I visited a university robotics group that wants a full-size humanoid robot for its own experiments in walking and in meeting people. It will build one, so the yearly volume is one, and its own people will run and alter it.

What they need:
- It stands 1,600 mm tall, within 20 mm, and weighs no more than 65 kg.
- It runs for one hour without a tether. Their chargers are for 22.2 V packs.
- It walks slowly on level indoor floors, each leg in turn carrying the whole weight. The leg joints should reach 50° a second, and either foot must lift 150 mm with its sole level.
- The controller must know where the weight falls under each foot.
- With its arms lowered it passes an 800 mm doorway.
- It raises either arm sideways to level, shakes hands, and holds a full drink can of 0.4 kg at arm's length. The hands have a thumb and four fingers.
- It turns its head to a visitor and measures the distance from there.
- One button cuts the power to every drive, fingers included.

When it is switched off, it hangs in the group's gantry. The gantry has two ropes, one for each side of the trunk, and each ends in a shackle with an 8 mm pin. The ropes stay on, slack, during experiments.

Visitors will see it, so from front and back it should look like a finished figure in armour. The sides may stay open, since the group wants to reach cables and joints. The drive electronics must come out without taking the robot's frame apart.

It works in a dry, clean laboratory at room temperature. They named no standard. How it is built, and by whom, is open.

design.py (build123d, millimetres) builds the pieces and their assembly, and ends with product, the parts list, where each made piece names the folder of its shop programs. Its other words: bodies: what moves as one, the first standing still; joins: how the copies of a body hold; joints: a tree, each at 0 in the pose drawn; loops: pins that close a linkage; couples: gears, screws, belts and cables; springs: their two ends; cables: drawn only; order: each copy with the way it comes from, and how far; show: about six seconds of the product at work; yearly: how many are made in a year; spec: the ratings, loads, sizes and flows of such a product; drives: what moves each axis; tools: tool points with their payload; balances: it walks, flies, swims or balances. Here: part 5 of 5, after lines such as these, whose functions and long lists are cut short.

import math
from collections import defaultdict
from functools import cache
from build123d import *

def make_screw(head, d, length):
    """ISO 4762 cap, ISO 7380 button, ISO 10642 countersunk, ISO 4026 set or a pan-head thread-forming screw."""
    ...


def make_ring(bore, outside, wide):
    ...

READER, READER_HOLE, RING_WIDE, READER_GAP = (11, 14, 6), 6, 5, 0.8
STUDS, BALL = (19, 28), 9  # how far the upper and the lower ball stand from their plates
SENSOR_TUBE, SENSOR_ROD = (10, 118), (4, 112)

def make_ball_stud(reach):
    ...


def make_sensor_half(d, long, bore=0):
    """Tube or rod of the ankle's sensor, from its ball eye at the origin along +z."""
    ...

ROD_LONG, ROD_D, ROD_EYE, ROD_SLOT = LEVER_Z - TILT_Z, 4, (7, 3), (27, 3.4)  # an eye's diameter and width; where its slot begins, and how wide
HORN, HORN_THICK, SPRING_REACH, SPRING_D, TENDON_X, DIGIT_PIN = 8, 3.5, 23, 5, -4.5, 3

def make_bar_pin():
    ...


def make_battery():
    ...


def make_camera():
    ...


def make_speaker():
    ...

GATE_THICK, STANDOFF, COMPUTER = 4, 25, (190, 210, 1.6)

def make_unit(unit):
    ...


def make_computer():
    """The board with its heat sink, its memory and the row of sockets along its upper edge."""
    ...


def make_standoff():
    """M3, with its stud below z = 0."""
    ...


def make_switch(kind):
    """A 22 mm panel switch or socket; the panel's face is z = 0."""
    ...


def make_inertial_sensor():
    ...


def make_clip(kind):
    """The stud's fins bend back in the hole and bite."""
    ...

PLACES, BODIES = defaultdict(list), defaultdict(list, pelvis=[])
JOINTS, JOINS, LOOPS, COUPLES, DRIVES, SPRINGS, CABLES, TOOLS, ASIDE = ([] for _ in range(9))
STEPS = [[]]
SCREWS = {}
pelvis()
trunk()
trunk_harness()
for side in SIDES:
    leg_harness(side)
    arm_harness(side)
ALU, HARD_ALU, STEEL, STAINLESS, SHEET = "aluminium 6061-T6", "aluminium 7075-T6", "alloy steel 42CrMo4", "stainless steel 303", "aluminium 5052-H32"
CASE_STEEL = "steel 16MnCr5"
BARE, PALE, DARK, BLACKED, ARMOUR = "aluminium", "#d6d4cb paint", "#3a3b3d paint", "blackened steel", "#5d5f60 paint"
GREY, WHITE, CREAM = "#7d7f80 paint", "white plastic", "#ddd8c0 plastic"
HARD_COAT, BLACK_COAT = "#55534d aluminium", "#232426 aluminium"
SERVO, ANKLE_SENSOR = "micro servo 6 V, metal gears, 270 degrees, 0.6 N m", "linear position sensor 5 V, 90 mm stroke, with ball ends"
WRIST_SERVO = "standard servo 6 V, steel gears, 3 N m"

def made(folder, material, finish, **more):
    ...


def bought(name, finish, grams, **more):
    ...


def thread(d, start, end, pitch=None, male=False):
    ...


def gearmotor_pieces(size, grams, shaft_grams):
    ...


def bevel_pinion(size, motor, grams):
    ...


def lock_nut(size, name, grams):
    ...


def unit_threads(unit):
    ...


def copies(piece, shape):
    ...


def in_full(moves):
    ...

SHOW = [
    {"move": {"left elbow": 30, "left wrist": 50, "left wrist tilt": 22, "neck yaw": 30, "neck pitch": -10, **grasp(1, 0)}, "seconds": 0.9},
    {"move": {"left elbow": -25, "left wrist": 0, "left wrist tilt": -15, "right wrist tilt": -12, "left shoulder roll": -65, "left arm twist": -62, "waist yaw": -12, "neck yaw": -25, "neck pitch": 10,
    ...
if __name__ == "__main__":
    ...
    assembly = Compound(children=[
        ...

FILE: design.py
        *copies("Bar pin", make_bar_pin()),  # Bar pin
        *copies("Ankle sensor", make_sensor_half(*SENSOR_TUBE, SENSOR_ROD[0] + 0.1)),  # Ankle sensor
        *copies("Ankle sensor rod", make_sensor_half(*SENSOR_ROD)),  # Ankle sensor rod
        *copies("Short ball stud", make_ball_stud(STUDS[0])),  # Short ball stud
        *copies("Long ball stud", make_ball_stud(STUDS[1])),  # Long ball stud
        *copies("Battery", make_battery()),  # Battery
        *copies("Computer", make_computer()),  # Computer
        *copies("Stand-off", make_standoff()),  # Stand-off
        *copies("Balance controller", make_unit("Balance controller")),  # Balance controller
        *copies("Converter", make_unit("Converter")),  # Converter
        *copies("Contactor", make_unit("Contactor")),  # Contactor
        *copies("Fuse block", make_unit("Fuse block")),  # Fuse block
        *copies("Stop button", make_switch("mushroom")),  # Stop button
        *copies("Isolator", make_switch("knob")),  # Isolator
        *copies("Charge socket", make_switch("socket")),  # Charge socket
        *copies("Clip 13", make_clip("Clip 13")),  # Clip 13
        *copies("Clip 11", make_clip("Clip 11")),  # Clip 11
        *copies("Tall clip 11", make_clip("Tall clip 11")),  # Tall clip 11
        *copies("Clip 9", make_clip("Clip 9")),  # Clip 9
        *copies("Clip 8", make_clip("Clip 8")),  # Clip 8
        *copies("Switch nut", make_ring(22, 29, 5)),  # Switch nut
        *copies("Inertial sensor", make_inertial_sensor()),  # Inertial sensor
        *copies("Depth camera", make_camera()),  # Depth camera
        *copies("Loudspeaker", make_speaker()),  # Loudspeaker
        *copies("Button screw M3x8", make_screw("button", 3, 8)),  # Button screw M3x8
        *copies("Button screw M3x10", make_screw("button", 3, 10)),  # Button screw M3x10
        *copies("Button screw M3x12", make_screw("button", 3, 12)),  # Button screw M3x12
        *copies("Button screw M3x20", make_screw("button", 3, 20)),  # Button screw M3x20
        *copies("Button screw M4x8", make_screw("button", 4, 8)),  # Button screw M4x8
        *copies("Button screw M4x10", make_screw("button", 4, 10)),  # Button screw M4x10
        *copies("Button screw M4x12", make_screw("button", 4, 12)),  # Button screw M4x12
        *copies("Button screw M4x16", make_screw("button", 4, 16)),  # Button screw M4x16
        *copies("Button screw M5x16", make_screw("button", 5, 16)),  # Button screw M5x16
        *copies("Button screw M6x14", make_screw("button", 6, 14)),  # Button screw M6x14
        *copies("Button screw M6x16", make_screw("button", 6, 16)),  # Button screw M6x16
        *copies("Cap screw M2x8", make_screw("cap", 2, 8)),  # Cap screw M2x8
        *copies("Cap screw M3x10", make_screw("cap", 3, 10)),  # Cap screw M3x10
        *copies("Countersunk screw M3x12", make_screw("sunk", 3, 12)),  # Countersunk screw M3x12
        *copies("Countersunk screw M3x14", make_screw("sunk", 3, 14)),  # Countersunk screw M3x14
        *copies("Countersunk screw M4x14", make_screw("sunk", 4, 14)),  # Countersunk screw M4x14
        *copies("Countersunk screw M4x18", make_screw("sunk", 4, 18)),  # Countersunk screw M4x18
        *copies("Countersunk screw M5x16", make_screw("sunk", 5, 16)),  # Countersunk screw M5x16
        *copies("Countersunk screw M5x20", make_screw("sunk", 5, 20)),  # Countersunk screw M5x20
        *copies("Countersunk screw M5x25", make_screw("sunk", 5, 25)),  # Countersunk screw M5x25
        *copies("Countersunk screw M6x16", make_screw("sunk", 6, 16)),  # Countersunk screw M6x16
        *copies("Set screw M3x5", make_screw("set", 3, 5)),  # Set screw M3x5
        *copies("Set screw M4x5", make_screw("set", 4, 5)),  # Set screw M4x5
        *copies("Set screw M4x6", make_screw("set", 4, 6)),  # Set screw M4x6
        *copies("Set screw M4x8", make_screw("set", 4, 8)),  # Set screw M4x8
        *copies("Set screw M4x16", make_screw("set", 4, 16)),  # Set screw M4x16
        *copies("Tapping screw 2.2x6.5", make_screw("pan", 2.2, 6.5)),  # Tapping screw 2.2x6.5
        *copies("Tapping screw 2.9x9.5", make_screw("pan", 2.9, 9.5)),  # Tapping screw 2.9x9.5
        *copies("Tapping screw 2.9x13", make_screw("pan", 2.9, 13)),  # Tapping screw 2.9x13
    ])

product = {
    "name": "Akinci-2 humanoid robot",
    "yearly": 1,
    "pieces": {
        "Pelvis": made("pelvis", ALU, BARE),
        "Hip housing": made("hip_housing", ALU, PALE),
        "Hip boss": made("hip_boss", "acetal (POM)", "black plastic"),
        "Leg clevis": made("leg_clevis", ALU, BARE),
        "Waist clevis": made("waist_clevis", ALU, BARE),
        "Elbow clevis": made("elbow_clevis", ALU, BARE),
        "Shoulder clevis": made("shoulder_clevis", ALU, BARE),
        "Root block": made("root_block", ALU, BARE),
        "Foot block": made("foot_block", ALU, BARE),
        "Shank tie": made("shank_tie", ALU, PALE),
        "Foot rail": made("foot_rail", ALU, BARE),
        "Left sole": made("left_sole", ALU, BARE),
        "Right sole": made("right_sole", ALU, BARE),
        "Spacer": made("spacer", ALU, BARE),
        "Spindle block": made("spindle_block", ALU, BARE),
        "Hip yoke": made("hip_yoke", HARD_ALU, PALE),
        "Thigh plate": made("thigh_plate", ALU, PALE),
        "Hip plate": made("hip_plate", HARD_ALU, DARK),
        "Ankle plate": made("ankle_plate", HARD_ALU, BARE),
        "Waist plate": made("waist_plate", HARD_ALU, BARE),
        "Shank plate": made("shank_plate", HARD_ALU, BARE),
        "Sole pad": made("sole_pad", "rubber", "black rubber"),
        "Cell tread": made("cell_tread", "rubber", "black rubber"),
        "Long cross shaft": made("long_cross_shaft", STEEL, BLACKED),
        "Short cross shaft": made("short_cross_shaft", STEEL, BLACKED),
        "Arm cross shaft": made("arm_cross_shaft", STEEL, BLACKED),
        "Leg pinion": made("leg_pinion", STEEL, BLACKED),
        "Arm pinion": made("arm_pinion", STEEL, BLACKED),
        "Leg wheel": made("leg_wheel", HARD_ALU, HARD_COAT),
        "Roll wheel": made("roll_wheel", STEEL, BLACKED),  # hip and ankle roll carry the robot at every step: steel, with hardened teeth
        "Shoulder wheel": made("shoulder_wheel", HARD_ALU, HARD_COAT),
        "Arm wheel": made("arm_wheel", HARD_ALU, HARD_COAT),
        "Leg bearing sleeve": made("leg_bearing_sleeve", ALU, BARE),
        "Shoulder bearing sleeve": made("shoulder_bearing_sleeve", ALU, BARE),
        "Arm bearing sleeve": made("arm_bearing_sleeve", ALU, BARE),
        "Stop ring": made("stop_ring", ALU, BARE),
        "Spindle": made("spindle", STEEL, BLACKED),
        "Leg end cap": made("leg_end_cap", STAINLESS, "stainless steel"),
        "Leg hub plate": made("leg_hub_plate", ALU, BARE),
        "Arm end cap": made("arm_end_cap", STAINLESS, "stainless steel"),
        "Arm hub plate": made("arm_hub_plate", ALU, BARE),
        "Hip cover": made("hip_cover", "resin", ARMOUR),
        "Thigh cover": made("thigh_cover", "resin", ARMOUR),
        "Rear thigh cover": made("rear_thigh_cover", "resin", ARMOUR),
        "Shin cover": made("shin_cover", "resin", ARMOUR),
        "Calf cover": made("calf_cover", "resin", ARMOUR),
        "Instep cover": made("instep_cover", "resin", ARMOUR),
        "Upper arm cover": made("upper_arm_cover", "resin", ARMOUR),
        "Rear arm cover": made("rear_arm_cover", "resin", ARMOUR),
        "Forearm cover": made("forearm_cover", "resin", ARMOUR),
        "Rear forearm cover": made("rear_forearm_cover", "resin", ARMOUR),
        "Shoulder housing": made("shoulder_housing", ALU, BARE),
        "Fork plate": made("fork_plate", ALU, BARE),
        "Fork block": made("fork_block", ALU, BARE),
        "Twist housing": made("twist_housing", ALU, BARE),
        "Forearm plate": made("forearm_plate", ALU, GREY),
        "Floor": made("floor", ALU, BARE),
        "Neck fork": made("neck_fork", ALU, BLACK_COAT),
        "Head plate": made("head_plate", ALU, BARE),
        "Back plate": made("back_plate", ALU, DARK),
        "Rack gate": made("rack_gate", ALU, DARK),
        "Left trunk plate": made("left_trunk_plate", ALU, BARE),
        "Right trunk plate": made("right_trunk_plate", ALU, BARE),
        "Roof": made("roof", ALU, DARK),
        "Outer arm plate": made("outer_arm_plate", ALU, GREY),
        "Inner arm plate": made("inner_arm_plate", ALU, GREY),
        "Power box": made("power_box", SHEET, GREY),
        "Back cover": made("back_cover", SHEET, ARMOUR),
        "Spool": made("spool", "acetal (POM)", WHITE),
        "Helmet": made("helmet", "resin", ARMOUR),
        "Rear head shell": made("rear_head_shell", "resin", ARMOUR),
        "Jaw": made("jaw", "resin", ARMOUR),
        "Sensor band": made("sensor_band", "resin", ARMOUR),
        "Chest shield": made("chest_shield", "ABS", ARMOUR),
        "Seat cover": made("seat_cover", "resin", DARK),
        "Shoulder cap": made("shoulder_cap", "resin", GREY),
        "Elbow cap": made("elbow_cap", "resin", GREY),
        "Shoulder guard": made("shoulder_guard", "resin", CREAM),
        "Shoulder hood": made("shoulder_hood", "resin", CREAM),
        "Collar": made("collar", "resin", "black plastic"),
        "Card rail": made("card_rail", "resin", "black plastic"),
        "Battery shoe": made("battery_shoe", "resin", "black plastic"),
        "Battery cap": made("battery_cap", "resin", "black plastic"),
        "Servo tray": made("servo_tray", "resin", "black plastic"),
        "Upper shield rib": made("upper_shield_rib", "resin", "black plastic"),
        "Lower shield rib": made("lower_shield_rib", "resin", "black plastic"),
        "Left palm": made("left_palm", "resin", WHITE),
        "Left eye lens": made("left_eye_lens", "resin", "#cdeeff plastic"),
        "Right palm": made("right_palm", "resin", WHITE),
        "Right eye lens": made("right_eye_lens", "resin", "#cdeeff plastic"),
        "Finger segment": made("finger_segment", HARD_ALU, BARE),
        "Middle link": made("middle_link", HARD_ALU, BARE),
        "Finger tip": made("finger_tip", "resin", WHITE),
        "Finger bar": made("finger_bar", ALU, BARE),
        "Wrist frame": made("wrist_frame", ALU, BLACK_COAT),
        "Wrist lever": made("wrist_lever", "acetal (POM)", "black plastic"),
        "Palm pad": made("palm_pad", "rubber", "#4a4a4a rubber"),
        "Finger spring": made("finger_spring", "stainless steel 304", "stainless steel"),
        "Driver board": made("driver_board", "FR4", "black plastic"),
        "Hand board": made("hand_board", "FR4", "green plastic"),
        "Eye board": made("eye_board", "FR4", "green plastic"),
        "Window liner": made("window_liner", "resin", "black plastic"),
        **gearmotor_pieces("150 W", 1180, 35),
        **gearmotor_pieces("70 W", 760, 35),
        **gearmotor_pieces("30 W", 620, 35),
        **gearmotor_pieces("40 W", 440, 12),
        **gearmotor_pieces("20 W", 280, 7),
        **gearmotor_pieces("6 W", 190, 7),
        "Bearing 6004 outer": bought("sealed ball bearing 6004-2RSNR 20x42x12 with snap ring", "steel", 48),
        "Bearing 6004 inner": bought("sealed ball bearing 6004-2RSNR 20x42x12 with snap ring", "steel", 24),
        "Bearing 6003 outer": bought("sealed ball bearing 6003-2RSNR 17x35x10 with snap ring", "steel", 28),
        "Bearing 6003 inner": bought("sealed ball bearing 6003-2RSNR 17x35x10 with snap ring", "steel", 14),
        "Bearing 71907 outer": bought("sealed angular-contact ball bearing 71907 35x55x10", "steel", 48),
        "Bearing 71907 inner": bought("sealed angular-contact ball bearing 71907 35x55x10", "steel", 28),
        "Bearing 6810 outer": bought("sealed ball bearing 6810-2RS 50x65x7", "steel", 32),
        "Bearing 6810 inner": bought("sealed ball bearing 6810-2RS 50x65x7", "steel", 20),
        "Bearing 6804 outer": {"bought": "BEARING 6804"},
        "Bearing 6804 inner": {"bought": "BEARING 6804"},
        "Bearing 6800 outer": {"bought": "BEARING 6800"},
        "Bearing 6800 inner": {"bought": "BEARING 6800"},
        "Leg bevel pinion": bevel_pinion("leg", "150 W", 100),
        "Shoulder bevel pinion": bevel_pinion("arm", "70 W", 50),
        "Elbow bevel pinion": bevel_pinion("arm", "40 W", 58),
        "Leg bevel wheel": bought("stock bevel gear, module 2, 45 teeth, case-hardened to 60 HRC, bore 20 with keyway", "steel", 440, material=CASE_STEEL),
        "Arm bevel wheel": bought("stock bevel gear, module 1.5, 40 teeth, case-hardened to 60 HRC, bore 17 with keyway", "steel", 185, material=CASE_STEEL),
        "Needle bearing": bought("drawn cup needle bearing HK1210 12x16x10", "steel", 5),
        "Steady bush": bought("wrapped plain bush ISO 3547 12x14x6, steel with PTFE lining", "steel", 2),
        "Motor key": bought("parallel key DIN 6885 A 4x4x18", "steel", 2),
        "Leg key": bought("parallel key DIN 6885 A 6x6x22", "steel", 6),
        "Arm key": bought("parallel key DIN 6885 A 5x5x18", "steel", 3),
        "Leg shim": bought("precision shim ring 20x27x1", "steel", 2),
        "Arm shim": bought("precision shim ring 17x23x1", "steel", 1.5),
        "Leg shaft encoder ring": bought("magnetic ring for an absolute encoder, bore 26", "black plastic", 16),
        "Arm shaft encoder ring": bought("magnetic ring for an absolute encoder, bore 22", "black plastic", 11),
        "Leg spindle encoder ring": bought("magnetic ring on a steel hub for an absolute encoder, bore 35", "black plastic", 30),
        "Leg lock nut": lock_nut("leg", "KM7 M35x1.5", 60),
        "Shoulder spindle encoder ring": bought("magnetic ring on a steel hub for an absolute encoder, bore 50", "black plastic", 45),
        "Shoulder lock nut": lock_nut("shoulder", "KM10 M50x1.5", 140),
        "Arm spindle encoder ring": bought("magnetic ring on a steel hub for an absolute encoder, bore 20", "black plastic", 14),
        "Arm lock nut": lock_nut("arm", "KM4 M20x1", 20),
        "Flange encoder ring": bought("magnetic ring on a stepped steel hub for an absolute encoder, outside 41", "black plastic", 7),
        "Read head": bought("absolute magnetic encoder read head 5 V, M3 thread", "black plastic", 3, threads=[thread(3, (0, 0, 0), (0, 0, READER[2]))]),
        "Spindle read head": bought("absolute magnetic encoder read head 5 V, through hole", "black plastic", 3),
        "Root dowel": {"bought": "ISO2338 4x10"},
        "Clevis dowel": {"bought": "ISO2338 6x16"},
        "Load cell": bought("button load cell 1000 N, 20 x 5.5, with a 16 mm button", "steel", 12),
        "Servo": bought(SERVO, "black plastic", 19),
        "Servo shaft": bought(SERVO, "brass", 1, threads=[thread(2, (0, 0, 4), (0, 0, -2))]),
        "Wrist servo": bought(WRIST_SERVO, "black plastic", 58),
        "Wrist servo shaft": bought(WRIST_SERVO, "brass", 2, threads=[thread(3, (0, 0, 4), (0, 0, -2))]),
        "Wrist rod": bought(f"stainless push rod {ROD_D} mm with two eyes, bore {DIGIT_PIN}, {ROD_LONG} between centres", "stainless steel", 6),
        "Slotted wrist rod": bought(f"stainless push rod {ROD_D} mm with a round and an oblong eye, bore {DIGIT_PIN}, {ROD_LONG} between centres", "stainless steel", 6),
        "Wrist pin": {"bought": "ISO2338 5x20"},
        "Finger pin": {"bought": "ISO2338 3x12"},
        "Knuckle pin": {"bought": "ISO2338 3x16"},
        "Bar pin": bought("stainless headed pin 2 x 4", "stainless steel", 0.2),
        "Ankle sensor": bought(ANKLE_SENSOR, "aluminium", 22),
        "Ankle sensor rod": bought(ANKLE_SENSOR, "stainless steel", 14),
        "Short ball stud": bought(ANKLE_SENSOR, "stainless steel", 6, threads=[thread(4, (0, 0, 0), (0, 0, -5), male=True)]),
        "Long ball stud": bought(ANKLE_SENSOR, "stainless steel", 9, threads=[thread(4, (0, 0, 0), (0, 0, -5), male=True)]),
        "Battery": bought("lithium-polymer battery pack 6S 22.2 V 12 Ah with protection board, fuse and thermistor", "#27407a plastic", 1550),
        "Computer": bought("fanless single-board computer 12 V 35 W with wireless network and amplifier", "#3b4030 plastic", 520),
        "Stand-off": bought("hexagon stand-off M3 x 25, male and female", "brass", 5, threads=[thread(3, (0, 0, 0), (0, 0, -6), male=True), thread(3, (0, 0, STANDOFF), (0, 0, STANDOFF - 8))]),
        "Balance controller": bought("boxed real-time controller 12 V 5 W with Ethernet, CAN and analogue inputs", "black paint", 450, threads=unit_threads("Balance controller")),
        "Converter": bought("DC-DC converter 18-30 V to 12 V 6 A and 6 V 15 A, with a 24 V enable input for the 6 V", "aluminium", 230, threads=unit_threads("Converter")),
        "Contactor": bought("DC contactor 100 A with precharge, coil 24 V 4 W with diode", "black plastic", 210, threads=unit_threads("Contactor")),
        "Fuse block": bought("covered fuse block with 80 A main fuse, two 15 A branch fuses and a minus bar", "black plastic", 120, threads=unit_threads("Fuse block")),
        "Stop button": bought("emergency stop switch 22 mm, mushroom head 35 mm high, 24 V 3 A", "red plastic", 40, threads=[thread(22, (0, 0, 0), (0, 0, -12), 1, True)]),
        "Isolator": bought("battery isolator switch 22 mm, 48 V 100 A", "black plastic", 45, threads=[thread(22, (0, 0, 0), (0, 0, -12), 1, True)]),
        "Charge socket": bought("panel socket 22 mm for the charger, two shrouded poles, 15 A", "black plastic", 18, threads=[thread(22, (0, 0, 0), (0, 0, -12), 1, True)]),
        "Clip 13": bought("push-mount nylon cable clip for 13 mm, hole 4.8", "black plastic", 1.5, material="PA6", flexible=True),
        "Clip 11": bought("push-mount nylon cable clip for 11 mm, hole 4.8", "black plastic", 1.2, material="PA6", flexible=True),
        "Tall clip 11": bought("push-mount nylon cable clip on a stand-off, for 11 mm, hole 4.8", "black plastic", 1.8, material="PA6", flexible=True),
        "Clip 9": bought("push-mount nylon cable clip for 9 mm, hole 4.8", "black plastic", 1, material="PA6", flexible=True),
        "Clip 8": bought("push-mount nylon cable clip for 8 mm, hole 4.8", "black plastic", 1, material="PA6", flexible=True),
        "Switch nut": bought("panel nut M22x1", "black plastic", 3, threads=[thread(22, (0, 0, 0), (0, 0, 5), 1)]),
        "Inertial sensor": bought("inertial sensor 5 V, six axes, CAN", "black paint", 18),
        "Depth camera": bought("stereo depth camera with microphone, USB 5 V 2.5 W", "black plastic", 140, threads=[thread(3, (x, 0, 0), (x, 0, 7)) for x in (-30, 30)]),
        "Loudspeaker": bought("loudspeaker 40 mm, 4 ohm 3 W", "black steel", 28),
        **{piece: {"bought": standard} for piece, standard in SCREWS.items()},
    },
    "bodies": BODIES,
    "joins": JOINS,
    "joints": JOINTS,
    "loops": LOOPS,
    "springs": SPRINGS,
    # Rails. 22.2 V, 80 A: two packs in parallel, main fuse, isolator; all returns meet on the fuse block's minus bar. Behind the isolator
    #   and a 15 A fuse the converter gives 12 V 6 A (computer, balance controller, eye board) and 6 V 15 A (hand boards). The drives' 22.2 V
    #   passes the contactor, whose coil is fed through the stop button; a lead of 2 x 2.5 mm2 takes it to each of the 13 driver boards,
    #   which have a fuse of 25 A each. The charge socket reaches the packs through the other 15 A fuse, with the isolator off.
    #   The stop button also feeds the enable input of the 6 V, so that it cuts the servos with the other drives.
    # Motors. Each driver board works two gearmotors, as RACK lists them. One cable for each motor carries 2 x 1 mm2 (13 A peak), the 5 V
    #   and the pairs of the motor's encoder, and those of the joint's read head, whose lead joins it at the motor's plug.
    #   There are no brakes: with the drives cut it sinks into the gantry's ropes.
    #   Each hand board works six servos, five for the digits and one for the wrist's tilt, and has a 6 V cable and a CAN lead in the arm's loom.
    # Sensors. The inertial sensor, and each foot's four load cells with the ankle's sensor, go to the balance controller's inputs;
    #   the camera with its microphone goes to the computer by USB, and the loudspeaker hangs on the computer's amplifier.
    # Bus. Computer to balance controller by Ethernet; CAN runs from the left hand board through the balance controller and from driver
    #   to driver to the right hand board, with 120 ohms on each hand board. There is no fan.
    "cables": CABLES,
    "tools": TOOLS,
    "couples": COUPLES,
    "drives": DRIVES,
    "order": ASIDE + STEPS[0],
    "balances": True,
    "show": in_full(SHOW),
    "spec": {"grams": 65000, "volts": 22.2, "run_hours": 1},
}
